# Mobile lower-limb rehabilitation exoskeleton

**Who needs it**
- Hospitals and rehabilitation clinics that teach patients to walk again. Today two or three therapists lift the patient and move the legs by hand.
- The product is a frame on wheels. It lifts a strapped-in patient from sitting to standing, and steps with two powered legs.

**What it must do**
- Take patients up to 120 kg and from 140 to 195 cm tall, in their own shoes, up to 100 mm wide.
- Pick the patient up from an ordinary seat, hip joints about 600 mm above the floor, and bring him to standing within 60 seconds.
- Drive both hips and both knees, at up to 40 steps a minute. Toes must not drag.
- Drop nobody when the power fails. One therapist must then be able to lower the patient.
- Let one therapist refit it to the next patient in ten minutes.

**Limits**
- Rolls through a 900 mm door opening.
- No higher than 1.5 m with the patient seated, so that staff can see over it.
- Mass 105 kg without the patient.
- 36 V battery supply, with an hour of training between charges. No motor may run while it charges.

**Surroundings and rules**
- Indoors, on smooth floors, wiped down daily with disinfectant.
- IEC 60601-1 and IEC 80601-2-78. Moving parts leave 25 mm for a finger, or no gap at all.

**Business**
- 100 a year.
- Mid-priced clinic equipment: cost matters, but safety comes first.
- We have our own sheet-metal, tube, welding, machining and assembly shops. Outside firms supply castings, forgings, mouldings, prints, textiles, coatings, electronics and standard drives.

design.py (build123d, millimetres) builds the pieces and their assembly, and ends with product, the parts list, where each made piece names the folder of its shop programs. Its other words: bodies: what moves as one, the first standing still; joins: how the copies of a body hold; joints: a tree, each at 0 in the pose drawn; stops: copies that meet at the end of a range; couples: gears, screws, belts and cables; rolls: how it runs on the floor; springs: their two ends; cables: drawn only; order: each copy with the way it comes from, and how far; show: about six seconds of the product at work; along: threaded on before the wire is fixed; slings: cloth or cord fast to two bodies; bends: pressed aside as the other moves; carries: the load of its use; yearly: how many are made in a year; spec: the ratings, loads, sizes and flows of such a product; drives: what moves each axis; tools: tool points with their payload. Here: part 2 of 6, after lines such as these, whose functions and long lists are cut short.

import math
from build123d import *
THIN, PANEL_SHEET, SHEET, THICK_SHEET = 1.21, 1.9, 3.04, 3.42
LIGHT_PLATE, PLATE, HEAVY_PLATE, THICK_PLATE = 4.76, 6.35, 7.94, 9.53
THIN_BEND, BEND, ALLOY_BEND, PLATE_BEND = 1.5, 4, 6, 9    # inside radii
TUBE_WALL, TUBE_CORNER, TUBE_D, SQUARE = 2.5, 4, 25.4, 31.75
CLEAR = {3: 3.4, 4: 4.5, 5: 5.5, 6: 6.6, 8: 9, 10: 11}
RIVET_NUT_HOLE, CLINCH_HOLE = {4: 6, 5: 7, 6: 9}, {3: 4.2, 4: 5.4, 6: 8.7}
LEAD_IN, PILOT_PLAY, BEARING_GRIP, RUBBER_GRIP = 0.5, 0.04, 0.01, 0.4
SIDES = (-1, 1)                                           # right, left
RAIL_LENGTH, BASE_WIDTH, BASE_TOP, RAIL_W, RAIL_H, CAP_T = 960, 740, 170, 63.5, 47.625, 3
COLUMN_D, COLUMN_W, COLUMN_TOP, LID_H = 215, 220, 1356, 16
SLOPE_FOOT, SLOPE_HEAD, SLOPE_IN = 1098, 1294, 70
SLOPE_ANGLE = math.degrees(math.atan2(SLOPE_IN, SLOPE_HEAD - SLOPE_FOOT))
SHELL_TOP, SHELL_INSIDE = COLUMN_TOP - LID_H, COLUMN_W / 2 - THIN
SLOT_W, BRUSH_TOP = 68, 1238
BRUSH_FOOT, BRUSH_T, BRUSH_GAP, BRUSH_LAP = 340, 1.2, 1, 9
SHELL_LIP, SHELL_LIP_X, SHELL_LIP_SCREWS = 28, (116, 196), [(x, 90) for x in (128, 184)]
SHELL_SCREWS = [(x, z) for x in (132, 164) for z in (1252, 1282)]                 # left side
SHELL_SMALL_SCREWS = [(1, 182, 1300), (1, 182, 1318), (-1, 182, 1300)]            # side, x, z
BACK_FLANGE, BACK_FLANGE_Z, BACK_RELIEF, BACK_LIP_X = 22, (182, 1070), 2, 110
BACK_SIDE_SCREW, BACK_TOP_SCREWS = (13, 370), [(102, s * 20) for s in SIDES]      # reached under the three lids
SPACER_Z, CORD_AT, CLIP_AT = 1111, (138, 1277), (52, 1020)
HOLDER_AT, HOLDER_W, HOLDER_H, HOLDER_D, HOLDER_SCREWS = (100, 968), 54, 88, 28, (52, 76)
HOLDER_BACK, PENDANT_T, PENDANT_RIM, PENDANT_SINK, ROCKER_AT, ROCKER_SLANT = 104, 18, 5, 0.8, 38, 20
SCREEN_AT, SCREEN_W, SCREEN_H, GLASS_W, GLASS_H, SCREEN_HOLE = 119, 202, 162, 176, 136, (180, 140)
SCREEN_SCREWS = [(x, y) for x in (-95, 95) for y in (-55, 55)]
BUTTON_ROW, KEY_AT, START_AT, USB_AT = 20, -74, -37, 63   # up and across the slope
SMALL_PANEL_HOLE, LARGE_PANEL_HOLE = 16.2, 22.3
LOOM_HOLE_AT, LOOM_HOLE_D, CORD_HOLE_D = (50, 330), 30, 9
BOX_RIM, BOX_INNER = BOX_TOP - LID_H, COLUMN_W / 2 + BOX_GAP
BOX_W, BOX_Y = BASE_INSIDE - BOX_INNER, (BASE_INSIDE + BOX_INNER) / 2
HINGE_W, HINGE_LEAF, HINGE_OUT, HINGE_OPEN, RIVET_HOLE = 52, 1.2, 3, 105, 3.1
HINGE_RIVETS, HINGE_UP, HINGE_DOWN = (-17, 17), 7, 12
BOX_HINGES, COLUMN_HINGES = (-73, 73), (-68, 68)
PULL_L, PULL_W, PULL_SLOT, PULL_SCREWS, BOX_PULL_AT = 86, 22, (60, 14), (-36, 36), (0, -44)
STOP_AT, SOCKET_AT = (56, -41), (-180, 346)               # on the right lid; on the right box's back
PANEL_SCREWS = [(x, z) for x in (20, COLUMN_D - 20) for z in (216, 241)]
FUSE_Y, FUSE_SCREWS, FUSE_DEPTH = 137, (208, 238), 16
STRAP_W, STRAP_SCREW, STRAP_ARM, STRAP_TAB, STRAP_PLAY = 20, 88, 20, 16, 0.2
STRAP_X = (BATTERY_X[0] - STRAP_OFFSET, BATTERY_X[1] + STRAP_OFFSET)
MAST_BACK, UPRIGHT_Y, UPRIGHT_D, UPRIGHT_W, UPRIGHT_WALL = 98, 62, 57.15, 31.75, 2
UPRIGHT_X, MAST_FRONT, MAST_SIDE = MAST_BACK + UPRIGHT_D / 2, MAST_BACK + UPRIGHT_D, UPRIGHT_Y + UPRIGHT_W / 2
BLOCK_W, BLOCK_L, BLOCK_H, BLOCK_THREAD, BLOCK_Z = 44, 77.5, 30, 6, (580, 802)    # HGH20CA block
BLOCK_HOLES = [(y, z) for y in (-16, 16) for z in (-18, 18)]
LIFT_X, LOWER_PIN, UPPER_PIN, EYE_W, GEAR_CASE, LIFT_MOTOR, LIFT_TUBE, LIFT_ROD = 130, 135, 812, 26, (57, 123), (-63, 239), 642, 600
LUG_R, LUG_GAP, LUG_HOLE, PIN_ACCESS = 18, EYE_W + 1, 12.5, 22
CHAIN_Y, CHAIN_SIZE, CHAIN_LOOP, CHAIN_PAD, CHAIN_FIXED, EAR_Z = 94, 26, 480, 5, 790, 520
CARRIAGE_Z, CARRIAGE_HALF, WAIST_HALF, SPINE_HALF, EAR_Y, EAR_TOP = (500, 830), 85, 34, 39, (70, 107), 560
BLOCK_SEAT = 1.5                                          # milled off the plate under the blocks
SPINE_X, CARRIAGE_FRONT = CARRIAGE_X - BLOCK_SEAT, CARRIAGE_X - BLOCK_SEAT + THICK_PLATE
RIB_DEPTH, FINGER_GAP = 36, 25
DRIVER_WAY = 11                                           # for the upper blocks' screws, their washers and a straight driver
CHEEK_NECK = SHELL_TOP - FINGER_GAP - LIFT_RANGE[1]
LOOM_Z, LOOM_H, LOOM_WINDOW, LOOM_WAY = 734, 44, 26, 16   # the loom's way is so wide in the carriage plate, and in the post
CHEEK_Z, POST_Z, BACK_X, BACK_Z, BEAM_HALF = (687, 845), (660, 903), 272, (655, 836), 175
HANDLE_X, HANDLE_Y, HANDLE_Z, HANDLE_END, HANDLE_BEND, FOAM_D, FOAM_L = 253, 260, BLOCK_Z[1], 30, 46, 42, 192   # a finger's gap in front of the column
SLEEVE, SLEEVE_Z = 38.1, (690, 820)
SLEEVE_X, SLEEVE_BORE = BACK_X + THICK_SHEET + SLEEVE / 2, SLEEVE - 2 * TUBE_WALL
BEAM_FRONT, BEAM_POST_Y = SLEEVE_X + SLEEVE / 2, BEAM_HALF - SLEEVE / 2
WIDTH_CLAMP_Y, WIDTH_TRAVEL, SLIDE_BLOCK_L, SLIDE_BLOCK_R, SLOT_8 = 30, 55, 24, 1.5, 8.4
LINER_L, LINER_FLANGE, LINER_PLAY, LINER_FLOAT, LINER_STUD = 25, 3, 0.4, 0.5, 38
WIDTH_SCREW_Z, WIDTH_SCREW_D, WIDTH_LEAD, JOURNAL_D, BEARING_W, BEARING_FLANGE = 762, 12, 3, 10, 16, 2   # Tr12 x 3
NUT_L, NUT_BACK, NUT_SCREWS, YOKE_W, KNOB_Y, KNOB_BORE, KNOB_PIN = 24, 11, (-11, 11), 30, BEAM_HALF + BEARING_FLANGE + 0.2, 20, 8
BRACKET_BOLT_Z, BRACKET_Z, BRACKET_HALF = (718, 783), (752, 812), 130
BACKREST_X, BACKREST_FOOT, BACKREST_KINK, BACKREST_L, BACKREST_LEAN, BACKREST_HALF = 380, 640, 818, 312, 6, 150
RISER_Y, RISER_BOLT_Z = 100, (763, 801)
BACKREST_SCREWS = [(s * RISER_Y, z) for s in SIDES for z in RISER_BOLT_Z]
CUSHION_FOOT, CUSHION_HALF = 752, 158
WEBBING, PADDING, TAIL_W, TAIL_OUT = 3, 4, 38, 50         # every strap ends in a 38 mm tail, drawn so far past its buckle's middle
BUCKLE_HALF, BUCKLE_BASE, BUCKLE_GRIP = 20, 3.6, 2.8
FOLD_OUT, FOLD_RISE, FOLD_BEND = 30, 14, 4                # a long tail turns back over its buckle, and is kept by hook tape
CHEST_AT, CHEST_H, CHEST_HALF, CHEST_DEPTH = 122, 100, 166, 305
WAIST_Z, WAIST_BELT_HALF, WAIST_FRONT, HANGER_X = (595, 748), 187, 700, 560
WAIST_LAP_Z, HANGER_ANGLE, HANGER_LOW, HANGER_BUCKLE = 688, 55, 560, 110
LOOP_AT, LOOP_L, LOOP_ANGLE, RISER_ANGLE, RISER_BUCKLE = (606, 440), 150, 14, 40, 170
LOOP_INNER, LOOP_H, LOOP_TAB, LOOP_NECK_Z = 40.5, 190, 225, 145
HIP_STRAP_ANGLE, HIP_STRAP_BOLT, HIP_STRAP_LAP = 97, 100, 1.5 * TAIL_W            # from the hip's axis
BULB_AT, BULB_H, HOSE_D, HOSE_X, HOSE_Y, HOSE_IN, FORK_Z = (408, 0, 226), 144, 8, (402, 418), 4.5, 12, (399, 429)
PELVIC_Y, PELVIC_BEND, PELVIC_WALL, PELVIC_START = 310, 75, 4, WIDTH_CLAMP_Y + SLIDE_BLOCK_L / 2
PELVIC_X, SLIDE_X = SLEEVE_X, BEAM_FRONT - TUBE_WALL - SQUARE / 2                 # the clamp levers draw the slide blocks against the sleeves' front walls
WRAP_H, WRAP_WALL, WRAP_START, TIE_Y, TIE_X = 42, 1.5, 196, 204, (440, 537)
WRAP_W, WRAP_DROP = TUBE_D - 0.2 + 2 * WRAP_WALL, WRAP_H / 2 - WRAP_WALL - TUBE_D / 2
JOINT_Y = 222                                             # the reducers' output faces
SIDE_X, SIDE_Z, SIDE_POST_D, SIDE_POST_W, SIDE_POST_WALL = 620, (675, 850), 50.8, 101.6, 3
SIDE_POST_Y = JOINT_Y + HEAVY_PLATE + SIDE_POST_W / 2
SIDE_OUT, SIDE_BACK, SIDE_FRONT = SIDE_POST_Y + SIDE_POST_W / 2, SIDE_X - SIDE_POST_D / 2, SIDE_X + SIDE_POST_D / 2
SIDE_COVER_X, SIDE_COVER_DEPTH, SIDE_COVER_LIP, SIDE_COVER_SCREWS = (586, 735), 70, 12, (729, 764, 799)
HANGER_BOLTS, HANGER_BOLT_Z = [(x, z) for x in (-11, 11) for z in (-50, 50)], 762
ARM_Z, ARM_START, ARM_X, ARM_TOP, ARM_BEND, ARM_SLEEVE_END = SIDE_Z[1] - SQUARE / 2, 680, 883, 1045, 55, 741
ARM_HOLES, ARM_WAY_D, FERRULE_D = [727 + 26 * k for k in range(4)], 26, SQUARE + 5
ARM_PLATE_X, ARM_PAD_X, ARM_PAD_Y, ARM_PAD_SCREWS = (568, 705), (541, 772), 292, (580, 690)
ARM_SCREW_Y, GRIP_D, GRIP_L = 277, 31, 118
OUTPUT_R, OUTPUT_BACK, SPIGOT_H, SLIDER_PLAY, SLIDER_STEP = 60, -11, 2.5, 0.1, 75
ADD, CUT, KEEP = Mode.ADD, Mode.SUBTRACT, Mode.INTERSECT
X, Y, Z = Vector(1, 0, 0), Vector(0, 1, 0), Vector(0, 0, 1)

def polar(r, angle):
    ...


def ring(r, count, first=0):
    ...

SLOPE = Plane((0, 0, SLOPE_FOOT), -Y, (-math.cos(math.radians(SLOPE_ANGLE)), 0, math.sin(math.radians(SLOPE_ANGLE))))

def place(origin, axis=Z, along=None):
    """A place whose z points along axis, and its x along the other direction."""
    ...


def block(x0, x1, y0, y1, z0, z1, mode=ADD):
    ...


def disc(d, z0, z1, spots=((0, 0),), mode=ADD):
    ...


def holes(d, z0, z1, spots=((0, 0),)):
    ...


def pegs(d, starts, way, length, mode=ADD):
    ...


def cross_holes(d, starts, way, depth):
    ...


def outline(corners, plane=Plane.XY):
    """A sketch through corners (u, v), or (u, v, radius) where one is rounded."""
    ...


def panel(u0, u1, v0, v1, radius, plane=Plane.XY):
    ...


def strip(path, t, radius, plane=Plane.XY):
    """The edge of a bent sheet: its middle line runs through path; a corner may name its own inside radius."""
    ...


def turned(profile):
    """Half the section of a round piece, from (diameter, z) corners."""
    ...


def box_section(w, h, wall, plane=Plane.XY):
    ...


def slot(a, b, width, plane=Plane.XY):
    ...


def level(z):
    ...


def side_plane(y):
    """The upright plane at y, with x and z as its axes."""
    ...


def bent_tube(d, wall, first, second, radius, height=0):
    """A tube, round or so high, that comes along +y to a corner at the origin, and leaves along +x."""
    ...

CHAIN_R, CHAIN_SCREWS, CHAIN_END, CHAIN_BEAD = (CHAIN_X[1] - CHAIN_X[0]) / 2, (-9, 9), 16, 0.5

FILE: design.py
# ---------------------------------------------------------------- column shell; it is built at its height above the floor

def column_shell(side):
    """A side and the front beside the slot. The slot is open at both ends, so that the carriage passes no edge."""
    y, x = side * (COLUMN_W - THIN) / 2, COLUMN_D - THIN / 2
    (x0, x1), top = SHELL_LIP_X, SHELL_TOP - THIN / 2
    wall_holes = lambda d, places: cross_holes(d, [(u, 0, z) for u, z in places], Y * side, COLUMN_W)
    with BuildPart() as part:
        extrude(strip([(0, y), (x, y), (x, side * SLOT_W / 2)], THIN, THIN_BEND, level(BASE_TOP)), SHELL_TOP - BASE_TOP, Z)
        extrude(outline([(0, SLOPE_FOOT), (SLOPE_IN, SLOPE_HEAD), (SLOPE_IN, SHELL_TOP), (0, SHELL_TOP)], Plane.XZ), COLUMN_W, both=True, mode=CUT)
        block(x0 - BACK_RELIEF, x1 + BACK_RELIEF, 0, side * COLUMN_W, SHELL_TOP - 2 * THIN - THIN_BEND, SHELL_TOP, CUT)
        extrude(strip([(y, top - 10), (y, top), (y - side * SHELL_LIP, top)], THIN, THIN_BEND, Plane.YZ.offset(x0)), x1 - x0, X)   # it hangs on the mast's head
        holes(CLEAR[4], SHELL_TOP - THIN, SHELL_TOP, [(u, side * v) for u, v in SHELL_LIP_SCREWS])
        wall_holes(CLEAR[4], [(u, z) for s, u, z in SHELL_SMALL_SCREWS if s == side] + [BACK_SIDE_SCREW])
        wall_holes(LOOM_HOLE_D, [LOOM_HOLE_AT])
        if side > 0:
            wall_holes(CLEAR[6], SHELL_SCREWS + [(UPRIGHT_X, SPACER_Z)])
        else:
            wall_holes(CLEAR[4], [CLIP_AT])
            wall_holes(2.8, [(HOLDER_AT[0], HOLDER_AT[1] + z) for z in HOLDER_SCREWS])
            wall_holes(CORD_HOLE_D, [CORD_AT])
    return part.part


def make_right_column_shell():
    return column_shell(-1)


def make_left_column_shell():
    return column_shell(1)


def make_column_back():
    """It comes off with the screen and the lid, and lays the drives and the controller open."""
    t, sink, (z0, z1) = THIN / 2, THIN / 2 * math.tan(math.radians(SLOPE_ANGLE / 2)), BACK_FLANGE_Z
    with BuildPart() as part:
        extrude(strip([(t, BASE_TOP), (t, SLOPE_FOOT - sink), (SLOPE_IN + t, SLOPE_HEAD - sink), (SLOPE_IN + t, SHELL_TOP - t), (BACK_LIP_X, SHELL_TOP - t)], THIN, THIN_BEND, Plane.XZ), SHELL_INSIDE, both=True)
        for s in SIDES:
            block(0, THIN, s * (SHELL_INSIDE - 2 * THIN - THIN_BEND), s * SHELL_INSIDE, z0 - BACK_RELIEF, z1 + BACK_RELIEF, CUT)
        extrude(strip([(BACK_FLANGE, t - SHELL_INSIDE), (t, t - SHELL_INSIDE), (t, SHELL_INSIDE - t), (BACK_FLANGE, SHELL_INSIDE - t)], THIN, THIN_BEND, level(z0)), z1 - z0, Z)
        cross_holes(CLINCH_HOLE[4], [(BACK_SIDE_SCREW[0], -COLUMN_W / 2, BACK_SIDE_SCREW[1])], Y, COLUMN_W)
        holes(CLEAR[4], SHELL_TOP - THIN, SHELL_TOP, BACK_TOP_SCREWS)
        with BuildSketch(SLOPE):
            with Locations((0, SCREEN_AT)):
                RectangleRounded(*SCREEN_HOLE, 2)
                with Locations(*SCREEN_SCREWS):
                    Circle(CLEAR[3] / 2)
            with Locations((KEY_AT, BUTTON_ROW), (START_AT, BUTTON_ROW)):
                Circle(SMALL_PANEL_HOLE / 2)
            with Locations((USB_AT, BUTTON_ROW)):
                Circle(LARGE_PANEL_HOLE / 2)
        extrude(amount=-2 * THIN, mode=CUT)
        cross_holes(RIVET_HOLE, [(SLOPE_IN, y + e, SHELL_TOP - HINGE_DOWN) for y in COLUMN_HINGES for e in HINGE_RIVETS], X, THIN)
    return part.part


def make_slot_brush():
    """It sticks to the inside of the shell and meets its fellow. The bristles are drawn as a sheet, parted round the cheeks."""
    tip, root, cheek, (z0, z1) = BRUSH_GAP / 2, SLOT_W / 2 + BRUSH_LAP, SQUARE / 2 + PLATE, (CHEEK_Z[0], CHEEK_NECK)
    with BuildPart() as part:
        extrude(outline([(tip, BRUSH_FOOT), (root, BRUSH_FOOT), (root, BRUSH_TOP), (tip, BRUSH_TOP), (tip, z1 + 8), (cheek, z1), (cheek, z0), (tip, z0 - 8)], Plane.YZ), BRUSH_T / 2, both=True)
    return part.part


def make_slot_flap():
    """A soft lip shuts the front above the brush, and gives way to the cheeks and to a finger."""
    with BuildPart() as part:
        block(-BRUSH_T / 2, BRUSH_T / 2, 0.1, SLOT_W / 2 + BRUSH_LAP, BRUSH_TOP + 0.5, SHELL_TOP - 0.5)
    return part.part


def lid(length, width, hinges, pull, stop_button=None):
    """A shallow tray, open downward, with its rim on z = 0 and its hinges on the +y side."""
    x, y, top, corner = length / 2 - THIN / 2, width / 2 - THIN / 2, LID_H - THIN / 2, THIN + THIN_BEND + 0.3
    with BuildPart() as part:
        extrude(strip([(-y, 0), (-y, top), (y, top), (y, 0)], THIN, THIN_BEND, Plane.YZ), length / 2 - corner, both=True)
        extrude(strip([(-x, 0), (-x, top), (x, top), (x, 0)], THIN, THIN_BEND, Plane.XZ), width / 2 - corner, both=True)
        cross_holes(RIVET_HOLE, [(h + e, 0, HINGE_UP) for h in hinges for e in HINGE_RIVETS], Y, width)
        extrude(panel(pull[0] - PULL_SLOT[0] / 2, pull[0] + PULL_SLOT[0] / 2, pull[1] - PULL_SLOT[1] / 2, pull[1] + PULL_SLOT[1] / 2, 3), LID_H, Z, mode=CUT)
        holes(CLEAR[3], 0, LID_H, [(pull[0] + e, pull[1]) for e in PULL_SCREWS])
        if stop_button:
            holes(LARGE_PANEL_HOLE, 0, LID_H, [stop_button])
    return part.part


COLUMN_PULL_AT = (0, -40)


def make_column_lid():
    return lid(COLUMN_W, COLUMN_D - SLOPE_IN, COLUMN_HINGES, COLUMN_PULL_AT)


def make_left_lid():
    return lid(COLUMN_D, BOX_W, BOX_HINGES, BOX_PULL_AT)


def make_right_lid():
    return lid(COLUMN_D, BOX_W, BOX_HINGES, BOX_PULL_AT, (-STOP_AT[0], -STOP_AT[1]))


def box_wall(side):
    """Back and outer wall. The origin is on the base, at the middle of the back wall."""
    t, inner, outer, up = THIN / 2, -side * BOX_W / 2, side * (BOX_W - THIN) / 2, lambda z: z - BASE_TOP
    with BuildPart() as part:
        extrude(strip([(t, inner), (t, outer), (COLUMN_D, outer)], THIN, THIN_BEND), up(BOX_RIM), Z)
        cross_holes(RIVET_HOLE, [(COLUMN_D / 2 + h + e, 0, up(BOX_RIM - HINGE_DOWN)) for h in BOX_HINGES for e in HINGE_RIVETS], Y * side, BOX_W)
        if side > 0:
            cross_holes(CLEAR[3], [(0, FUSE_Y - BOX_Y, up(z)) for z in FUSE_SCREWS], X, THIN)
        else:
            cross_holes(CLEAR[4], [(x, 0, up(z)) for x, z in PANEL_SCREWS], -Y, BOX_W)
            cross_holes(LARGE_PANEL_HOLE, [(0, SOCKET_AT[0] + BOX_Y, up(SOCKET_AT[1]))], X, THIN)
    return part.part


def make_right_box_wall():
    return box_wall(-1)


def make_left_box_wall():
    return box_wall(1)


def make_box_front():
    with BuildPart() as part:
        with BuildSketch(Plane.YZ):
            Rectangle(BOX_W - THIN, BOX_RIM - BASE_TOP, align=(Align.CENTER, Align.MIN))
        extrude(amount=THIN, dir=-X)
    return part.part


def make_box_floor():
    x, y = COLUMN_D / 2 - THIN, BOX_W / 2 - THIN
    with BuildPart() as part:
        extrude(panel(-x, x, -y, y, 3), THIN, Z)
        holes(CLEAR[5], 0, THIN, [(c - COLUMN_D / 2, s * STRAP_SCREW) for c in STRAP_X for s in SIDES])
    return part.part


def hinge_leaf(way, length, rivet):
    """A leaf on the wall y = -HINGE_OUT; the pin lies along x."""
    with BuildPart() as part:
        block(-HINGE_W / 2, HINGE_W / 2, -HINGE_OUT, HINGE_LEAF - HINGE_OUT, way * 3.2, way * length)
        for x0, x1 in ((-10, 10),) if way > 0 else ((-HINGE_W / 2, -10.1), (10.1, HINGE_W / 2)):
            pegs(5.6, [(x0, 0, 0)], X, x1 - x0)
            block(x0, x1, -HINGE_OUT, HINGE_LEAF - HINGE_OUT, 0, way * 3.2)
        if way > 0:                                       # the tail meets the other leaf when the lid is open
            cross_holes(2.6, [(-HINGE_W, 0, 0)], X, 2 * HINGE_W)
            with Locations(Rot(HINGE_OPEN, 0, 0)):
                block(-8, 8, HINGE_LEAF - HINGE_OUT, -0.6, -4.5, -2)
        else:
            pegs(2.5, [(-HINGE_W / 2, 0, 0)], X, HINGE_W)
        cross_holes(RIVET_HOLE, [(x, -HINGE_OUT, way * rivet) for x in HINGE_RIVETS], Y, HINGE_LEAF)
    return part.part


def make_hinge_fixed_leaf():
    return hinge_leaf(-1, 18, HINGE_DOWN)


def make_hinge_lid_leaf():
    return hinge_leaf(1, 12, HINGE_UP)


def make_lid_pull():
    x, y = PULL_SLOT[0] / 2 - 0.3, PULL_SLOT[1] / 2 - 0.3
    with BuildPart() as part:
        extrude(panel(-PULL_L / 2, PULL_L / 2, -PULL_W / 2, PULL_W / 2, 9), 5, Z)
        fillet(part.edges().group_by(Axis.Z)[-1], 2)
        extrude(panel(-x, x, -y, y, 3), 10, -Z)
        extrude(panel(2 - x, x - 2, 1.5 - y, y - 1.5, 3, level(5)), 13, -Z, mode=CUT)
        block(2 - x, 8, -y, y, 2, 5)                      # the finger hooks under this bridge
        holes(3, 0, 4.4, [(e, 0) for e in PULL_SCREWS])
    return part.part


SCREEN_T, GLASS_ROOM = 6, 1.2


def make_screen_housing():
    w, h = SCREEN_HOLE[0] / 2 - 1, SCREEN_HOLE[1] / 2 - 1
    with BuildPart() as part:
        extrude(panel(-SCREEN_W / 2, SCREEN_W / 2, -SCREEN_H / 2, SCREEN_H / 2, 6), SCREEN_T, Z)
        fillet(part.edges().group_by(Axis.Z)[-1], 2)
        extrude(panel(-w, w, -h, h, 3), 22, -Z)
        block(-GLASS_W / 2 - GLASS_ROOM, GLASS_W / 2 + GLASS_ROOM, -GLASS_H / 2 - GLASS_ROOM, GLASS_H / 2 + GLASS_ROOM, SCREEN_T - 3, SCREEN_T, CUT)
        holes(3, 0, SCREEN_T - 0.6, SCREEN_SCREWS)
    return part.part


def make_screen_glass():
    with BuildPart() as part:
        block(-GLASS_W / 2, GLASS_W / 2, -GLASS_H / 2, GLASS_H / 2, SCREEN_T - 3, SCREEN_T - 1)
    return part.part


def make_key_switch():
    with BuildPart() as part:
        revolve(turned([(0, -28), (16, -28), (16, 0), (22, 0), (20, 4), (13, 4), (13, 6), (0, 6)]), Axis.Z)
        extrude(panel(-8, 8, 6, 22, 5, Plane.YZ), 1.2, both=True)
        block(-1.2, 1.2, -3, 3, 5, 8)
    return part.part


def make_start_button():
    with BuildPart() as part:
        revolve(turned([(0, -28), (16, -28), (16, 0), (22, 0), (20, 3), (15, 3), (15, 5, 1), (0, 5)]), Axis.Z)
    return part.part


def make_usb_socket():
    with BuildPart() as part:
        extrude(panel(-17, 17, -14, 14, 4), 5, Z)
        fillet(part.edges().group_by(Axis.Z)[-1], 1.5)
        block(-6, 6, -16, -13, 2.5, 4)                    # the flap's tab
        disc(22, -24, 0)
    return part.part


def make_charging_socket():
    with BuildPart() as part:
        revolve(turned([(0, -26), (22, -26), (22, 0), (36, 0), (36, 4), (31, 4), (31, 16, 3), (0, 16)]), Axis.Z)
        extrude(panel(8, 25, -6, 6, 4, level(4)), 5, Z)   # the cap's tab
    return part.part


def make_stop_button():
    with BuildPart() as part:
        revolve(turned([(0, -40), (22, -40), (22, 3), (28, 3), (28, 14), (40, 16), (40, 25, 4), (0, 27)]), Axis.Z)
    return part.part


def make_stop_guard():
    with BuildPart() as part:
        revolve(turned([(22.3, 0), (56, 0), (54, 18, 1), (49, 18, 1), (48, 3), (22.3, 3)]), Axis.Z)
    return part.part


def panel_nut(d):
    with BuildPart() as part:
        disc(d + 6, 0, 5)
        holes(d, 0, 5)
    return part.part


def make_small_panel_nut():
    return panel_nut(16)


def make_large_panel_nut():
    return panel_nut(22)


def grommet(hole, bore, wall=THIN):
    with BuildPart() as part:
        revolve(turned([(bore, 2.5), (hole + 5, 2.5, 1.5), (hole + 5, 0), (hole, 0), (hole, -wall), (hole + 1.4, -wall), (hole - 1, -wall - 2.8), (bore, -wall - 2.8)]), Axis.Z)
    return part.part


def make_loom_grommet():
    return grommet(LOOM_HOLE_D, LOOM_HOLE_D - 4)


def make_cord_grommet():
    return grommet(CORD_HOLE_D, 4.4)


def make_cord_clip():
    with BuildPart() as part:
        block(-6, 11, -5, 5, 0, 1.5)
        pegs(8, [(11, -5, 4)], Y, 10)
        cross_holes(4.4, [(11, -5, 4)], Y, 10)
        holes(CLEAR[4], 0, 1.5)
    return part.part


def make_pendant_holder():
    """z points away from the column, y up."""
    w = HOLDER_W / 2
    with BuildPart() as part:
        extrude(panel(-w, w, 0, HOLDER_H, 5), HOLDER_D, Z)
        block(3 - w, w - 3, 14, HOLDER_H, 3, HOLDER_D - 2.5, CUT)
        window = [(9, 22, 4), (11, 38, 6), (16, 44, 6), (16, HOLDER_BACK)]
        extrude(outline([*window, *[(-u, *rest) for u, *rest in window[::-1]]], level(HOLDER_D)), 3, -Z, mode=CUT)
        extrude(panel(-w, w, 14, HOLDER_BACK, 5), 3, Z)   # the back stands above the pocket, and guides the pendant in
        holes(3.9, 0, 3, [(0, y) for y in HOLDER_SCREWS])
    return part.part


def pendant_outline(inset, z):
    return outline([(inset - 17, inset, 10 - inset), (17 - inset, inset, 10 - inset), (23 - inset, 98 - inset, 19 - inset), (inset - 23, 98 - inset, 19 - inset)], level(z))


def make_pendant():
    with BuildPart() as part:
        extrude(pendant_outline(0, 0), PENDANT_T, Z)
        fillet(part.edges().group_by(Axis.Z)[-1], 3)
        extrude(pendant_outline(PENDANT_RIM, PENDANT_T), PENDANT_SINK, -Z, mode=CUT)
        with BuildSketch(level(PENDANT_T - PENDANT_SINK)):
            with Locations((0, ROCKER_AT)):
                SlotOverall(27, 12, rotation=ROCKER_SLANT)   # the rocker: up and down
        extrude(amount=2.5)
        with Locations(place((0, 97, 9), Y)):
            Cone(5, 3, 16, align=(Align.CENTER, Align.CENTER, Align.MIN))   # strain relief
    return part.part


# ---------------------------------------------------------------- carriage

CARRIAGE_HOLES = [(s * UPRIGHT_Y + y, b + z) for s in SIDES for b in BLOCK_Z for y, z in BLOCK_HOLES]
BEAM_WAYS = [(y, z) for y, z in CARRIAGE_HOLES if z > BACK_Z[0]]                  # the push handles pass between these two rows
SLEEVE_WAYS = [(y, 0) for y, z in BEAM_WAYS if z == SLEEVE_Z[1]]


def loom_window(width, more=0, plane=Plane.XY):
    w, h = width / 2 + more, LOOM_H / 2 + more
    return panel(-w, w, -h, h, 7 + more, plane)


def make_window_grommet():
    """It lines the loom's window in the carriage plate."""
    with BuildPart() as part:
        extrude(loom_window(LOOM_WINDOW, RUBBER_GRIP / 2), THICK_PLATE, -Z)
        extrude(loom_window(LOOM_WINDOW, 2), 2, Z)
        extrude(loom_window(LOOM_WINDOW, -1.5), THICK_PLATE, both=True, mode=CUT)
    return part.part


def make_loom_sleeve():
    """It lines the loom's way through the beam plate and the post."""
    length = THICK_SHEET + SQUARE + 2
    with BuildPart() as part:
        extrude(loom_window(LOOM_WAY, RUBBER_GRIP / 2), length, -Z)
        extrude(loom_window(LOOM_WAY, 2), 2, Z)
        extrude(loom_window(LOOM_WAY, -1.5), length, both=True, mode=CUT)
    return part.part


WING_HALF = CARRIAGE_Z[1] - BLOCK_Z[1]


def make_carriage_plate():
    """Flat, with the product's y and z as its x and y. Its wings are milled for the blocks after welding."""
    (z0, z1), (low, high), (ear_in, ear_out) = CARRIAGE_Z, BLOCK_Z, EAR_Y
    half = [(ear_in, low - WING_HALF, 8), (ear_in, z0, 5), (ear_out, z0, 5), (ear_out, EAR_TOP, 5), (CARRIAGE_HALF, EAR_TOP, 5), (CARRIAGE_HALF, low + WING_HALF, 5), (WAIST_HALF, low + WING_HALF + 20, 25),
            (WAIST_HALF, high - WING_HALF - 20, 25), (CARRIAGE_HALF, high - WING_HALF, 5), (CARRIAGE_HALF, z1, 5)]
    with BuildPart() as part:
        extrude(outline(half + [(-y, z, r) for y, z, r in half[::-1]]), THICK_PLATE, Z)
        for s in SIDES:
            block(s * SPINE_HALF, s * ear_out, z0, z1, 0, BLOCK_SEAT, CUT)
        holes(CLEAR[5], 0, THICK_PLATE, CARRIAGE_HOLES)
        holes(CLEAR[4], 0, THICK_PLATE, [(CHAIN_Y, EAR_Z + z) for z in CHAIN_SCREWS])
        extrude(loom_window(LOOM_WINDOW).moved(Pos(0, LOOM_Z, 0)), THICK_PLATE, Z, mode=CUT)
    return part.part


def make_carriage_rib():
    """It stiffens the carriage plate from block to block, and takes the actuator's upper bolt. It is built at its height."""
    pin, foot = LIFT_X - SPINE_X, BLOCK_Z[0] - WING_HALF + 5
    with BuildPart() as part:
        with BuildSketch(Plane.XZ):
            add(outline([(0, foot), (0, UPPER_PIN + LUG_R), (pin, UPPER_PIN + LUG_R), (pin, UPPER_PIN - LUG_R), (-RIB_DEPTH, UPPER_PIN - LUG_R, 8), (-RIB_DEPTH, CHEEK_Z[0] - 20, 60), (-10, foot, 4)]))
            with Locations((pin, UPPER_PIN)):
                Circle(LUG_R)
                Circle(LUG_HOLE / 2, mode=CUT)
            with Locations((0, LOOM_Z)):
                RectangleRounded(42, LOOM_H + 4, 8, mode=CUT)
        extrude(amount=PLATE / 2, both=True)
    return part.part


def make_carriage_cheek():
    """It is built at its height. At the top of the lift its neck stays a finger's gap under the column's lid."""
    length = BACK_X - CARRIAGE_FRONT
    with BuildPart() as part:
        extrude(outline([(0, CHEEK_Z[0]), (length, CHEEK_Z[0]), (length, CHEEK_Z[1]), (length - 27, CHEEK_Z[1], 8), (length - 47, CHEEK_NECK, 12), (0, CHEEK_NECK)], Plane.XZ), PLATE / 2, both=True)
    return part.part


def post_way():
    return loom_window(LOOM_WAY, plane=Plane((SQUARE / 2, 0, LOOM_Z - POST_Z[0]), Y, X))


def make_carriage_post():
    with BuildPart() as part:
        extrude(box_section(SQUARE, SQUARE, TUBE_WALL), POST_Z[1] - POST_Z[0], Z)
        extrude(post_way(), SQUARE, -X, mode=CUT)
    return part.part


def make_beam_plate():
    """Flat, with the product's y and z as its x and y."""
    with BuildPart() as part:
        extrude(panel(-BEAM_HALF, BEAM_HALF, *BACK_Z, 12), THICK_SHEET, Z)
        holes(CLEAR[6], 0, THICK_SHEET, [(s * BEAM_POST_Y, z) for s in SIDES for z in BRACKET_BOLT_Z])
        holes(DRIVER_WAY, 0, THICK_SHEET, BEAM_WAYS)
        extrude(loom_window(LOOM_WAY).moved(Pos(0, LOOM_Z, 0)), THICK_SHEET, Z, mode=CUT)
    return part.part


WIDTH_SLOTS = [(s * WIDTH_CLAMP_Y, s * (WIDTH_CLAMP_Y + WIDTH_TRAVEL)) for s in SIDES]
LINER_HOLES = [(s * (BEAM_HALF - LINER_STUD), 0) for s in SIDES]


def make_width_sleeve():
    """Along x, with its two slots upward."""
    with BuildPart() as part:
        extrude(box_section(SLEEVE, SLEEVE, TUBE_WALL, Plane.YZ), BEAM_HALF, both=True)
        for a, b in WIDTH_SLOTS:
            extrude(slot((a, 0), (b, 0), SLOT_8), SLEEVE, Z, mode=CUT)
        holes(CLEAR[6], -SLEEVE, SLEEVE, LINER_HOLES)
        holes(DRIVER_WAY, -SLEEVE, SLEEVE, SLEEVE_WAYS)
    return part.part


def make_sleeve_liner():
    """Half the bearing in a sleeve's mouth; z points out of it. Its bore is oval, so that the tubes' spacing needn't be the sleeves'."""
    half, rim, seam = SLEEVE_BORE / 2 - 0.05, SLEEVE / 2, 1.5
    with BuildPart() as part:
        extrude(panel(-half, half, -half, half, 2.5), LINER_L, -Z)
        chamfer(part.edges().group_by(Axis.Z)[0], 1)
        extrude(panel(-rim, rim, -rim, rim, TUBE_CORNER), LINER_FLANGE, Z)
        extrude(slot((0, -LINER_FLOAT), (0, LINER_FLOAT), TUBE_D + LINER_PLAY), LINER_L, both=True, mode=CUT)
        block(-rim, seam, -rim, rim, -LINER_L, LINER_FLANGE, CUT)
        block(half - 1.8, half, -5, 5, 2 - LINER_L, -LINER_STUD - 5)              # a tongue, whose stud snaps into the sleeve
        pegs(6.2, [(half, 0, -LINER_STUD)], X, 1.2)
    return part.part


BEAM_POST_Z = (SLEEVE_Z[0] + SLEEVE / 2, SLEEVE_Z[1] - SLEEVE / 2)


def make_beam_post():
    with BuildPart() as part:
        extrude(box_section(SLEEVE, SLEEVE, TUBE_WALL), BEAM_POST_Z[1] - BEAM_POST_Z[0], Z)
        cross_holes(CLEAR[6], [(-SLEEVE, 0, z - BEAM_POST_Z[0]) for z in BRACKET_BOLT_Z], X, 2 * SLEEVE)
    return part.part


# ---------------------------------------------------------------- width drive: one knob moves both pelvic sides

def bearing_notch():
    z = WIDTH_SCREW_Z - BEAM_POST_Z[0]
    return slot((0, z), (SLEEVE / 2 + 2, z), BEARING_W + 0.2, side_plane(SLEEVE / 2))


def make_knob_post():
    """The left post; the lead screw is laid in from the front, and the back bracket shuts it in."""
    with BuildPart() as part:
        add(make_beam_post())
        extrude(bearing_notch(), SLEEVE, -Y, mode=CUT)
    return part.part


def make_screw_bearing():
    r, half = BEARING_W / 2, SLEEVE / 2
    with BuildPart() as part:
        with BuildSketch():
            Circle(r)
            Rectangle(half, BEARING_W, align=(Align.MIN, Align.CENTER))
        extrude(amount=half + BEARING_FLANGE, both=True)
        for s in SIDES:
            extrude(panel(-r - 4, half - 4, -r - 4, r + 4, 3, level(s * (half + 0.1))), BEARING_FLANGE - 0.1, Z * s)
        holes(JOURNAL_D + 0.2, -SLEEVE, SLEEVE)
    return part.part


def make_width_lead_screw():
    """Along z from the product's middle."""
    start, shoulder, end = -WIDTH_CLAMP_Y - WIDTH_TRAVEL - NUT_L / 2 - 3, 2 * BEAM_POST_Y - KNOB_Y, KNOB_Y + KNOB_BORE - 1
    with BuildPart() as part:
        disc(WIDTH_SCREW_D, start, shoulder)
        disc(JOURNAL_D, shoulder, end)
        chamfer([part.edges().sort_by(Axis.Z)[k] for k in (0, -1)], LEAD_IN)
        cross_holes(3, [(-JOURNAL_D, 0, KNOB_Y + KNOB_PIN)], X, 2 * JOURNAL_D)
    return part.part


def make_width_nut():
    with BuildPart() as part:
        extrude(panel(-NUT_BACK, SLEEVE / 2, -17, 17, 1), NUT_L / 2, both=True)
        holes(WIDTH_SCREW_D + 0.1, -NUT_L, NUT_L)
        cross_holes(5, [(SLEEVE / 2, y, 0) for y in NUT_SCREWS], -X, 12)
    return part.part


def make_width_yoke():
    """It ties a nut to the clamp levers of its side. Flat, with the product's z as its y."""
    half, (low, high) = YOKE_W / 2, SLEEVE_Z
    with BuildPart() as part:
        extrude(panel(-half, half, low - half, high + half, 6), THICK_SHEET, Z)
        holes(SLOT_8, 0, THICK_SHEET, [(0, high)])
        extrude(slot((0, low - 1), (0, low + 1), SLOT_8), THICK_SHEET, Z, mode=CUT)
        holes(CLEAR[5], 0, THICK_SHEET, [(0, WIDTH_SCREW_Z + z) for z in NUT_SCREWS])
    return part.part


def make_width_knob():
    with BuildPart() as part:
        revolve(turned([(0, 0), (20, 0), (20, 16), (50, 18, 2), (50, 30, 4), (0, 30)]), Axis.Z)
        holes(14, 16, 30, ring(28, 7))
        holes(JOURNAL_D, 0, KNOB_BORE)
        cross_holes(3, [(-JOURNAL_D, 0, KNOB_PIN)], X, 2 * JOURNAL_D)
    return part.part


def make_clamp_lever():
    with BuildPart() as part:
        revolve(turned([(0, 32), (17, 32, 3), (18, 8), (13.5, 8), (13.5, 0), *screw_shank(8, 25)]), Axis.Z)
        extrude(outline([(0, 16), (63, 35, 2), (63, 42, 2), (0, 29)], Plane.XZ), 5, both=True)
    return part.part


# ---------------------------------------------------------------- push handles

HANDLE_LEGS = (HANDLE_Y - SQUARE / 2 - PLATE, HANDLE_X - HANDLE_END)


def make_push_handle():
    return bent_tube(TUBE_D, TUBE_WALL, *HANDLE_LEGS, HANDLE_BEND)


def make_handle_foam():
    with BuildPart() as part:
        revolve(turned([(TUBE_D - RUBBER_GRIP, 0), (FOAM_D, 0, 4), (FOAM_D, FOAM_L, 3), (TUBE_D + 10, FOAM_L), (TUBE_D - RUBBER_GRIP, FOAM_L - 14)]), Axis.Z)
    return part.part


def make_handle_plug():
    ribs = TUBE_D - 2 * TUBE_WALL + 1.5 * RUBBER_GRIP
    with BuildPart() as part:
        revolve(turned([(0, 3), (TUBE_D + 2, 3, 2), (TUBE_D + 2, 0), (ribs, 0), (ribs, -10), (ribs - 2, -12), (15, -12), (15, 0), (0, 0)]), Axis.Z)
    return part.part

# ---------------------------------------------------------------- backrest and harness

def make_back_bracket():
    """The origin is on the beam's front, at the lower edge of the bracket's bent strip."""
    t, depth, height, up = LIGHT_PLATE / 2, BACKREST_X - BEAM_FRONT, BRACKET_Z[1] - BRACKET_Z[0], lambda z: z - BRACKET_Z[0]
    with BuildPart() as part:
        extrude(strip([(t, -BEAM_HALF), (t, -BRACKET_HALF), (depth - t, -BRACKET_HALF), (depth - t, BRACKET_HALF), (t, BRACKET_HALF), (t, BEAM_HALF)], LIGHT_PLATE, PLATE_BEND), height, Z)
        for s in SIDES:
            toe, inner = up(BRACKET_BOLT_Z[0]) - 11, s * (BEAM_HALF - SQUARE + 2)
            extrude(outline([(inner, 0), (inner, toe, 5), (s * BEAM_HALF, toe, 5), (s * BEAM_HALF, 0)], Plane.YZ), LIGHT_PLATE, X)
        cross_holes(CLEAR[6], [(0, s * BEAM_POST_Y, up(z)) for s in SIDES for z in BRACKET_BOLT_Z], X, LIGHT_PLATE)
        cross_holes(CLEAR[6], [(depth, y, up(z)) for y, z in BACKREST_SCREWS], -X, LIGHT_PLATE)
    return part.part


def leaning(front, up):
    """A point of the backrest's leaning part, from the kink in its rear face."""
    c, s = polar(1, BACKREST_LEAN)
    return front * c - up * s, front * s + up * c


KINK_RISE = math.tan(math.radians(BACKREST_LEAN / 2))


def make_back_shell():
    """The origin is at the kink in its rear face."""
    t = LIGHT_PLATE / 2
    with BuildPart() as part:
        extrude(strip([(t, BACKREST_FOOT - BACKREST_KINK), (t, t * KINK_RISE), leaning(t, BACKREST_L)], LIGHT_PLATE, ALLOY_BEND, Plane.XZ), BACKREST_HALF, both=True)
        across = part.edges().filter_by(lambda e: abs(e.length - LIGHT_PLATE) < 0.01).sort_by(Axis.Z)
        fillet(across[-2:], 70)
        fillet(part.edges().filter_by(Axis.X).sort_by(Axis.Z)[:2], 40)
        cross_holes(CLEAR[6], [(0, y, z - BACKREST_KINK) for y, z in BACKREST_SCREWS], X, LIGHT_PLATE)
    return part.part


def make_back_cushion():
    foot, top = CUSHION_FOOT - BACKREST_KINK, BACKREST_L - 6
    with BuildPart() as part:
        extrude(outline([(LIGHT_PLATE, foot), (90, foot, 12), (84, 10, 120), (*leaning(52, 170), 300), (*leaning(46, top), 28), leaning(LIGHT_PLATE, top), (LIGHT_PLATE, LIGHT_PLATE * KINK_RISE)], Plane.XZ), CUSHION_HALF, both=True)
        extrude(outline([(-CUSHION_HALF + 1, foot - 1), (CUSHION_HALF - 1, foot - 1), (CUSHION_HALF - 1, 170, 200), (CUSHION_HALF - 14, top + 2, 70), (14 - CUSHION_HALF, top + 2, 70), (-CUSHION_HALF + 1, 170, 200)], Plane.YZ), 200, both=True, mode=KEEP)
        with BuildSketch(Plane(origin=(*leaning(34, 0)[:1], 0, 0), x_dir=Y, z_dir=(leaning(0, 1)[0], 0, leaning(0, 1)[1]))):   # the hollow between the side bolsters
            with Locations((0, -90)):
                Ellipse(CUSHION_HALF - 8, 90)
        extrude(amount=2 * BACKREST_L, both=True, mode=CUT)
        for s in SIDES:                                   # the foam gives way to the strap clamps
            block(0, 15, s * RISER_Y - TAIL_W / 2 - 1, s * RISER_Y + TAIL_W / 2 + 1, foot, -4, CUT)
        holes(HOSE_D - 0.2, foot, foot + HOSE_IN, [(x - BACKREST_X, s * HOSE_Y) for x, s in zip(HOSE_X, SIDES)])
    return part.part


def tailed_band(band, tail, t, width, plane, tail_at=0):
    """A band that goes on as a narrow tail. Its buckle is sewn on its first end."""
    extrude(strip(band, t, 0, plane), width / 2, both=True)
    extrude(strip([band[-1], *tail], t, 0, plane.offset(tail_at)), TAIL_W / 2, both=True)


def fold_back(buckle, way, out):
    """Two corners of a tail that runs along way through its buckle, and turns back over it on the side out."""
    turn = Vector(buckle) + Vector(way) * FOLD_OUT
    return [(p.X, p.Y, FOLD_BEND) for p in (turn, turn + Vector(out) * FOLD_RISE)]


def belt(t, half, depth, back_radius, front_radius):
    """Band and tail of a belt whose inside runs from x = 0 to depth; it closes at the front."""
    x0, x1, over, y = -t / 2, depth + t / 2, depth + 1.5 * t + BUCKLE_BASE, half + t / 2
    return [(x1, BUCKLE_HALF), (x1, -y, front_radius), (x0, -y, back_radius), (x0, y, back_radius), (depth - front_radius, y)], [(over, y, front_radius), (over, -TAIL_OUT)]


def make_chest_belt():
    """Its spare tail lets it close on 1400."""
    band, (corner, _) = belt(WEBBING, CHEST_HALF, CHEST_DEPTH, 14, 125)
    (over, y, radius), beside = corner, corner[1] + WEBBING + 0.5
    with BuildPart() as part:
        tailed_band(band, [corner, *fold_back((over, 0), -Y, X), (over + FOLD_RISE, beside, radius + FOLD_RISE), (CHEST_DEPTH / 2, beside)], WEBBING, CHEST_H, Plane.XY)
    return part.part


SHELL_FRONT = BACKREST_X + LIGHT_PLATE
WAIST_BACK, WAIST_BUCKLE_Z, WAIST_DIP = SHELL_FRONT + PADDING, (WAIST_LAP_Z + WAIST_Z[1]) / 2, WAIST_Z[1] - 26


def make_waist_belt():
    """It steadies the pelvis, and bears no weight. It is built at its height, and cut away over the thighs."""
    (z0, z1), depth, side = WAIST_Z, WAIST_FRONT - WAIST_BACK, HANGER_X + TAIL_W / 2 - WAIST_BACK
    with BuildPart() as part:
        tailed_band(*belt(PADDING, WAIST_BELT_HALF - PADDING, depth, 60, 100), PADDING, z1 - z0, level((z0 + z1) / 2), WAIST_BUCKLE_Z - (z0 + z1) / 2)
        extrude(outline([(side + 2, z0), (2 * depth, z0), (2 * depth, WAIST_LAP_Z), (side + 12, WAIST_LAP_Z, 8)], Plane.XZ), WAIST_BELT_HALF, both=True, mode=CUT)
        block(-PADDING, 0, -RISER_Y - TAIL_W / 2 - 1, RISER_Y + TAIL_W / 2 + 1, WAIST_DIP, z1, CUT)   # the rear straps come in here
    return part.part


LOOP_OUTER = WAIST_BELT_HALF + WEBBING + PADDING / 2
LOOP_MIDDLE, LOOP_DIP = (LOOP_INNER + LOOP_OUTER) / 2, 12
RISER_WAY = Vector(polar(1, 180 - RISER_ANGLE))
RISER_CLOSES = Vector(LOOP_AT) - Vector(polar(LOOP_DIP, LOOP_ANGLE)) + RISER_WAY * RISER_BUCKLE - Z.cross(RISER_WAY) * (PADDING / 2 + BUCKLE_BASE)


def make_left_leg_loop():
    """It goes round the top of the thigh, turns with it, and bears the patient sitting and standing.

    x runs along the thigh from the pad's rear edge. It hangs from the hip strap, which is sewn on at the hip's axis.
    The hanger strap on its ear and the rear strap on its rear tail hold the pad up in sitting."""
    over, neck, tail = LOOP_H + PADDING + BUCKLE_BASE, LOOP_L - TAIL_W, polar(RISER_BUCKLE + TAIL_OUT, 180 - RISER_ANGLE - LOOP_ANGLE)
    beside = LOOP_INNER - PADDING - 0.5
    spare = [*fold_back((LOOP_MIDDLE, over), X, Y), (beside, over + FOLD_RISE, 50), (beside, LOOP_NECK_Z + 2)]
    with BuildPart() as part:
        extrude(strip([(LOOP_MIDDLE - BUCKLE_HALF, LOOP_H), (LOOP_OUTER, LOOP_H, 40), (LOOP_OUTER, 0, 55), (LOOP_INNER, 0, 35), (LOOP_INNER, over, 40), *spare], PADDING, 0, Plane.YZ), LOOP_L, X)
        extrude(outline([(0, 60), (neck, LOOP_NECK_Z), (neck, 2 * LOOP_H), (0, 2 * LOOP_H)], Plane.XZ), PELVIC_Y, Y, mode=CUT)
        extrude(outline([(0, 60), (neck, LOOP_NECK_Z), (22, 190, 8), (-18, 200, 5), (-36, 130, 30)], side_plane(LOOP_OUTER)), PADDING / 2, both=True)
        extrude(outline([(LOOP_L, 60), (LOOP_TAB, 62, 8), (LOOP_TAB, 100, 8), (LOOP_L, 110)], side_plane(LOOP_INNER)), PADDING / 2, both=True)
        extrude(strip([(0, 0), (-LOOP_DIP, 0), (tail[0] - LOOP_DIP, tail[1])], PADDING, 12, side_plane(RISER_Y)), TAIL_W / 2, both=True)
    return part.part


def make_right_leg_loop():
    return mirror(make_left_leg_loop(), Plane.XZ)


def make_rear_strap():
    """It is bolted to the back shell, and holds a leg loop back in sitting. It is built at its place."""
    x, end = SHELL_FRONT + WEBBING / 2, RISER_CLOSES - RISER_WAY * BUCKLE_HALF - Z.cross(RISER_WAY) * WEBBING / 2
    corner = end + RISER_WAY * (x + PADDING - end.X) / RISER_WAY.X
    with BuildPart() as part:
        extrude(strip([(x, BRACKET_Z[1]), (x, WAIST_Z[1]), (x + PADDING, WAIST_DIP + 4), (corner.X, corner.Y, 40), (end.X, end.Y)], WEBBING, 20, Plane.XZ), TAIL_W / 2, both=True)
        cross_holes(CLEAR[6], [(SHELL_FRONT, 0, z) for z in RISER_BOLT_Z], X, WEBBING)
    return part.part


def make_strap_clamp():
    """Flat, with the product's z as its y."""
    with BuildPart() as part:
        extrude(panel(-TAIL_W / 2, TAIL_W / 2, *BRACKET_Z, 6), SHEET, Z)
        holes(CLEAR[6], 0, SHEET, [(0, z) for z in RISER_BOLT_Z])
    return part.part


HIP_STRAP_BOLTS = [HIP_STRAP_BOLT + z - RISER_BOLT_Z[0] for z in RISER_BOLT_Z]


def make_hip_strap():
    """It hangs a leg loop from the hip hanger. Its stitching begins on the hip's axis, so that its span is the same at every angle.

    The origin is on that axis, and x runs up to the strap clamp.
    """
    on_hanger, on_loop = OUTPUT_BACK - WEBBING / 2, LOOP_OUTER + (PADDING + WEBBING) / 2 - JOINT_Y
    top = HIP_STRAP_BOLTS[1] + BRACKET_Z[1] - RISER_BOLT_Z[1]
    with BuildPart() as part:
        extrude(strip([(top, on_hanger), (HIP_STRAP_BOLT - 20, on_hanger), (5, on_loop), (-HIP_STRAP_LAP, on_loop)], WEBBING, 20, Plane.XZ), TAIL_W / 2, both=True)
        holes(CLEAR[6], OUTPUT_BACK - WEBBING, OUTPUT_BACK, [(x, 0) for x in HIP_STRAP_BOLTS])
    return part.part


HANGER_WAY, HANGER_R = Vector(polar(1, HANGER_ANGLE)), (TUBE_D + WEBBING) / 2
HANGER_LEG = HANGER_R + 2


def on_hanger(down, aside):
    """A point so far down the hanger strap from its tube, and so far toward the patient."""
    return tuple(Z.cross(HANGER_WAY) * aside - HANGER_WAY * down)[:2]


def make_hanger_strap():
    """From a leg loop over a tube that lies along z at the origin, and back into its own buckle; x points outward and y up."""
    x, r, back = WAIST_BELT_HALF + WEBBING / 2 - PELVIC_Y, HANGER_LEG, HANGER_LEG - WEBBING - BUCKLE_BASE
    knee = on_hanger((on_hanger(0, r)[0] - x) / HANGER_WAY.X, r)
    with BuildPart() as part:
        extrude(strip([(x, HANGER_LOW - SLEEVE_Z[1]), knee, on_hanger(-HANGER_R, r), on_hanger(-HANGER_R, -r), on_hanger(10, -r), on_hanger(HANGER_BUCKLE - 30, back), on_hanger(HANGER_BUCKLE + TAIL_OUT, back)], WEBBING, TUBE_D / 2), TAIL_W / 2, both=True)
    return part.part


def buckle_frame(height):
    """It is sewn on the webbing under z = 0; the tail runs along x between its cheeks."""
    way = TAIL_W / 2 + 0.5
    extrude(panel(-BUCKLE_HALF, BUCKLE_HALF, -way - 3, way + 3, 2.5), height, Z)
    block(-BUCKLE_HALF, BUCKLE_HALF, -way, way, BUCKLE_BASE, height, CUT)
    pegs(5, [(0, -way, BUCKLE_BASE + BUCKLE_GRIP + 2.5)], Y, 2 * way)             # cam or bar, which pinches the tail


def make_buckle():
    with BuildPart() as part:
        buckle_frame(12)
        extrude(panel(-4, BUCKLE_HALF + 2, 1 - TAIL_W / 2, TAIL_W / 2 - 1, 4, level(9.5)), 2.5, Z)   # the cam's lever
    return part.part


def make_harness_buckle():
    with BuildPart() as part:
        buckle_frame(12)
        for s in SIDES:
            block(s * 10, s * (BUCKLE_HALF - 3), -TAIL_W / 2 - 1, TAIL_W / 2 + 1, 9, 12)
            disc(10, 2, 8, [(0, s * (TAIL_W / 2 + 5.6))])                         # both catches must be pressed to open it
    return part.part


def pad_hose(x, *corners):
    """From an air pad in the cushion, inside the waist belt, down to the fork."""
    with BuildPart() as part:
        with BuildLine(Plane.XZ) as path:
            FilletPolyline((x, CUSHION_FOOT + HOSE_IN), *corners, (BULB_AT[0], FORK_Z[1] - HOSE_IN), radius=40)
        with BuildSketch(Plane((x, 0, CUSHION_FOOT + HOSE_IN))):
            Circle(HOSE_D / 2)
            Circle(HOSE_D / 4, mode=CUT)
        sweep(path=path.wire())
    return part.part


def make_right_pad_hose():
    return pad_hose(HOSE_X[0], (HOSE_X[0], 670), (434, 580), (BULB_AT[0], 525))


def make_left_pad_hose():
    return pad_hose(HOSE_X[1], (HOSE_X[1], 670), (468, 548), (BULB_AT[0], 512))


def make_hose_fork():
    z0, z1 = FORK_Z
    with BuildPart() as part:
        disc(HOSE_D + 3, z0, z1)
        extrude(slot((0, -HOSE_Y), (0, HOSE_Y), HOSE_D + 4, level(z1)), HOSE_IN + 5, -Z)
        extrude(slot((0, -HOSE_Y), (0, HOSE_Y), HOSE_D / 2, level(z1 - HOSE_IN)), 3.5, -Z, mode=CUT)
        holes(HOSE_D - 0.2, z1 - HOSE_IN, z1, [(0, s * HOSE_Y) for s in SIDES])
        holes(HOSE_D - 0.2, z0, z0 + HOSE_IN)
        holes(HOSE_D - 1.5, z0, z1 - HOSE_IN)
    return part.part


def make_bulb_hose():
    return plain_ring(HOSE_D / 2, HOSE_D, BULB_AT[2] + BULB_H - HOSE_IN, FORK_Z[0] + HOSE_IN)


def make_pump_bulb():
    with BuildPart() as part:
        with BuildSketch(Plane.XZ):
            with BuildLine():
                Spline((5, 0), (17, 16), (23, 42), (20, 66), (22, 84), (12, 104), (7, 112))
                Polyline((7, 112), (7, BULB_H), (HOSE_D / 2 - 0.1, BULB_H), (HOSE_D / 2 - 0.1, BULB_H - HOSE_IN), (0, BULB_H - HOSE_IN), (0, 0), (5, 0))
            make_face()
        revolve(axis=Axis.Z)
        pegs(9, [(0, 0, 124)], X, 13)                     # the valve's screw
    return part.part


# ---------------------------------------------------------------- pelvic sides

PELVIC_LEGS = (PELVIC_Y - PELVIC_START, SIDE_BACK - PELVIC_X)


def make_pelvic_tube():
    return bent_tube(TUBE_D, PELVIC_WALL, *PELVIC_LEGS, PELVIC_BEND)


def make_slide_block():
    """The square end of a pelvic tube: it can't turn in the sleeve, and takes the clamp lever."""
    half = SQUARE / 2
    with BuildPart() as part:
        extrude(panel(-half, half, -half, half, SLIDE_BLOCK_R), SLIDE_BLOCK_L / 2, both=True)
        cross_holes(8, [(-half, 0, 0)], X, SQUARE)
    return part.part


def make_loom_wrap():
    """It springs shut round the tube and the two cables under it."""
    first, second = PELVIC_Y - WRAP_START, SIDE_COVER_X[0] - 3 - PELVIC_X
    turns = [Plane((x, 0, 0), Z, X) for x in range(PELVIC_BEND + 10, int(second), 24)] + [Plane((0, -y, 0), Z, Y) for y in range(PELVIC_BEND + 10, first, 24)]
    with BuildPart() as part:
        add(bent_tube(WRAP_W, WRAP_WALL, first, second, PELVIC_BEND, WRAP_H))
        with BuildSketch(*turns):                         # its turns, drawn as rings
            SlotOverall(WRAP_H + 4, WRAP_W + 4)
            SlotOverall(WRAP_H - 1.2, WRAP_W - 1.2, mode=CUT)
        extrude(amount=1, mode=CUT)
    return part.part


def make_cable_tie():
    with BuildPart() as part:
        with BuildSketch():
            SlotOverall(WRAP_H + 2, WRAP_W + 2)
            with Locations((WRAP_H / 2 + 2.5, 0)):
                RectangleRounded(5, 6, 1)
            SlotOverall(WRAP_H, WRAP_W, mode=CUT)
        extrude(amount=2.4, both=True)
    return part.part


ARM_WAY = (PELVIC_Y - SIDE_POST_Y, ARM_Z - SIDE_Z[0])


def side_post(side):
    with BuildPart() as part:
        extrude(box_section(SIDE_POST_D, SIDE_POST_W, SIDE_POST_WALL), SIDE_Z[1] - SIDE_Z[0], Z)
        cross_holes(RIVET_NUT_HOLE[6], [(0, 0, z - SIDE_Z[0]) for z in SIDE_COVER_SCREWS], Y * side, SIDE_POST_W)
        cross_holes(CLEAR[8], [(x, 0, HANGER_BOLT_Z + z - SIDE_Z[0]) for x, z in HANGER_BOLTS], Y * -side, SIDE_POST_W)   # for the hanger screws' tips
        cross_holes(ARM_WAY_D, [(0, side * ARM_WAY[0], ARM_WAY[1])], X, SIDE_POST_D)                                      # the arm tube slides in here
    return part.part


def make_right_side_post():
    return side_post(-1)


def make_left_side_post():
    return side_post(1)


def make_hanger_pad():
    with BuildPart() as part:
        extrude(panel(-21, 21, -64, 64, 5), HEAVY_PLATE, Z)
        holes(8, 0, HEAVY_PLATE, HANGER_BOLTS)
    return part.part


def make_arm_sleeve():
    with BuildPart() as part:
        disc(SQUARE, 0, ARM_SLEEVE_END - SIDE_FRONT)
        holes(SQUARE - 2 * TUBE_WALL, 0, ARM_SLEEVE_END - SIDE_FRONT)
        cross_holes(CLEAR[6], [(-SQUARE, 0, ARM_HOLES[0] - SIDE_FRONT)], X, 2 * SQUARE)
    return part.part


ARM_PLATE_Y = (JOINT_Y + HEAVY_PLATE + 2, SIDE_OUT - 2)


def make_arm_plate():
    """The origin is over the side post's middle."""
    half = (ARM_PLATE_Y[1] - ARM_PLATE_Y[0]) / 2
    with BuildPart() as part:
        extrude(panel(ARM_PLATE_X[0] - SIDE_X, ARM_PLATE_X[1] - SIDE_X, -half, half, 10), SHEET / 2, both=True)
        holes(CLEAR[5], -SHEET, SHEET, [(x - SIDE_X, ARM_SCREW_Y - SIDE_POST_Y) for x in ARM_PAD_SCREWS])
    return part.part


ARM_LEGS = (ARM_X - ARM_START, ARM_TOP - ARM_Z)


def make_arm_tube():
    with BuildPart() as part:
        add(bent_tube(TUBE_D, TUBE_WALL, *ARM_LEGS, ARM_BEND))
        holes(CLEAR[6], -TUBE_D, TUBE_D, [(0, x - ARM_X) for x in ARM_HOLES])
    return part.part


def make_arm_ferrule():
    with BuildPart() as part:
        revolve(turned([(SQUARE, -26), (FERRULE_D, -26), (FERRULE_D, 9, 4), (TUBE_D + LINER_PLAY, 9), (TUBE_D + LINER_PLAY, 0), (SQUARE, 0)]), Axis.Z)
        cross_holes(CLEAR[6], [(-FERRULE_D, 0, ARM_HOLES[0] - ARM_SLEEVE_END)], X, 2 * FERRULE_D)
    return part.part


def make_hand_grip():
    with BuildPart() as part:
        revolve(turned([(TUBE_D - RUBBER_GRIP, 3 - GRIP_L), (GRIP_D, 3 - GRIP_L, 1), (GRIP_D, 3, 6), (0, 3), (0, 0), (TUBE_D - RUBBER_GRIP, 0)]), Axis.Z)
    return part.part
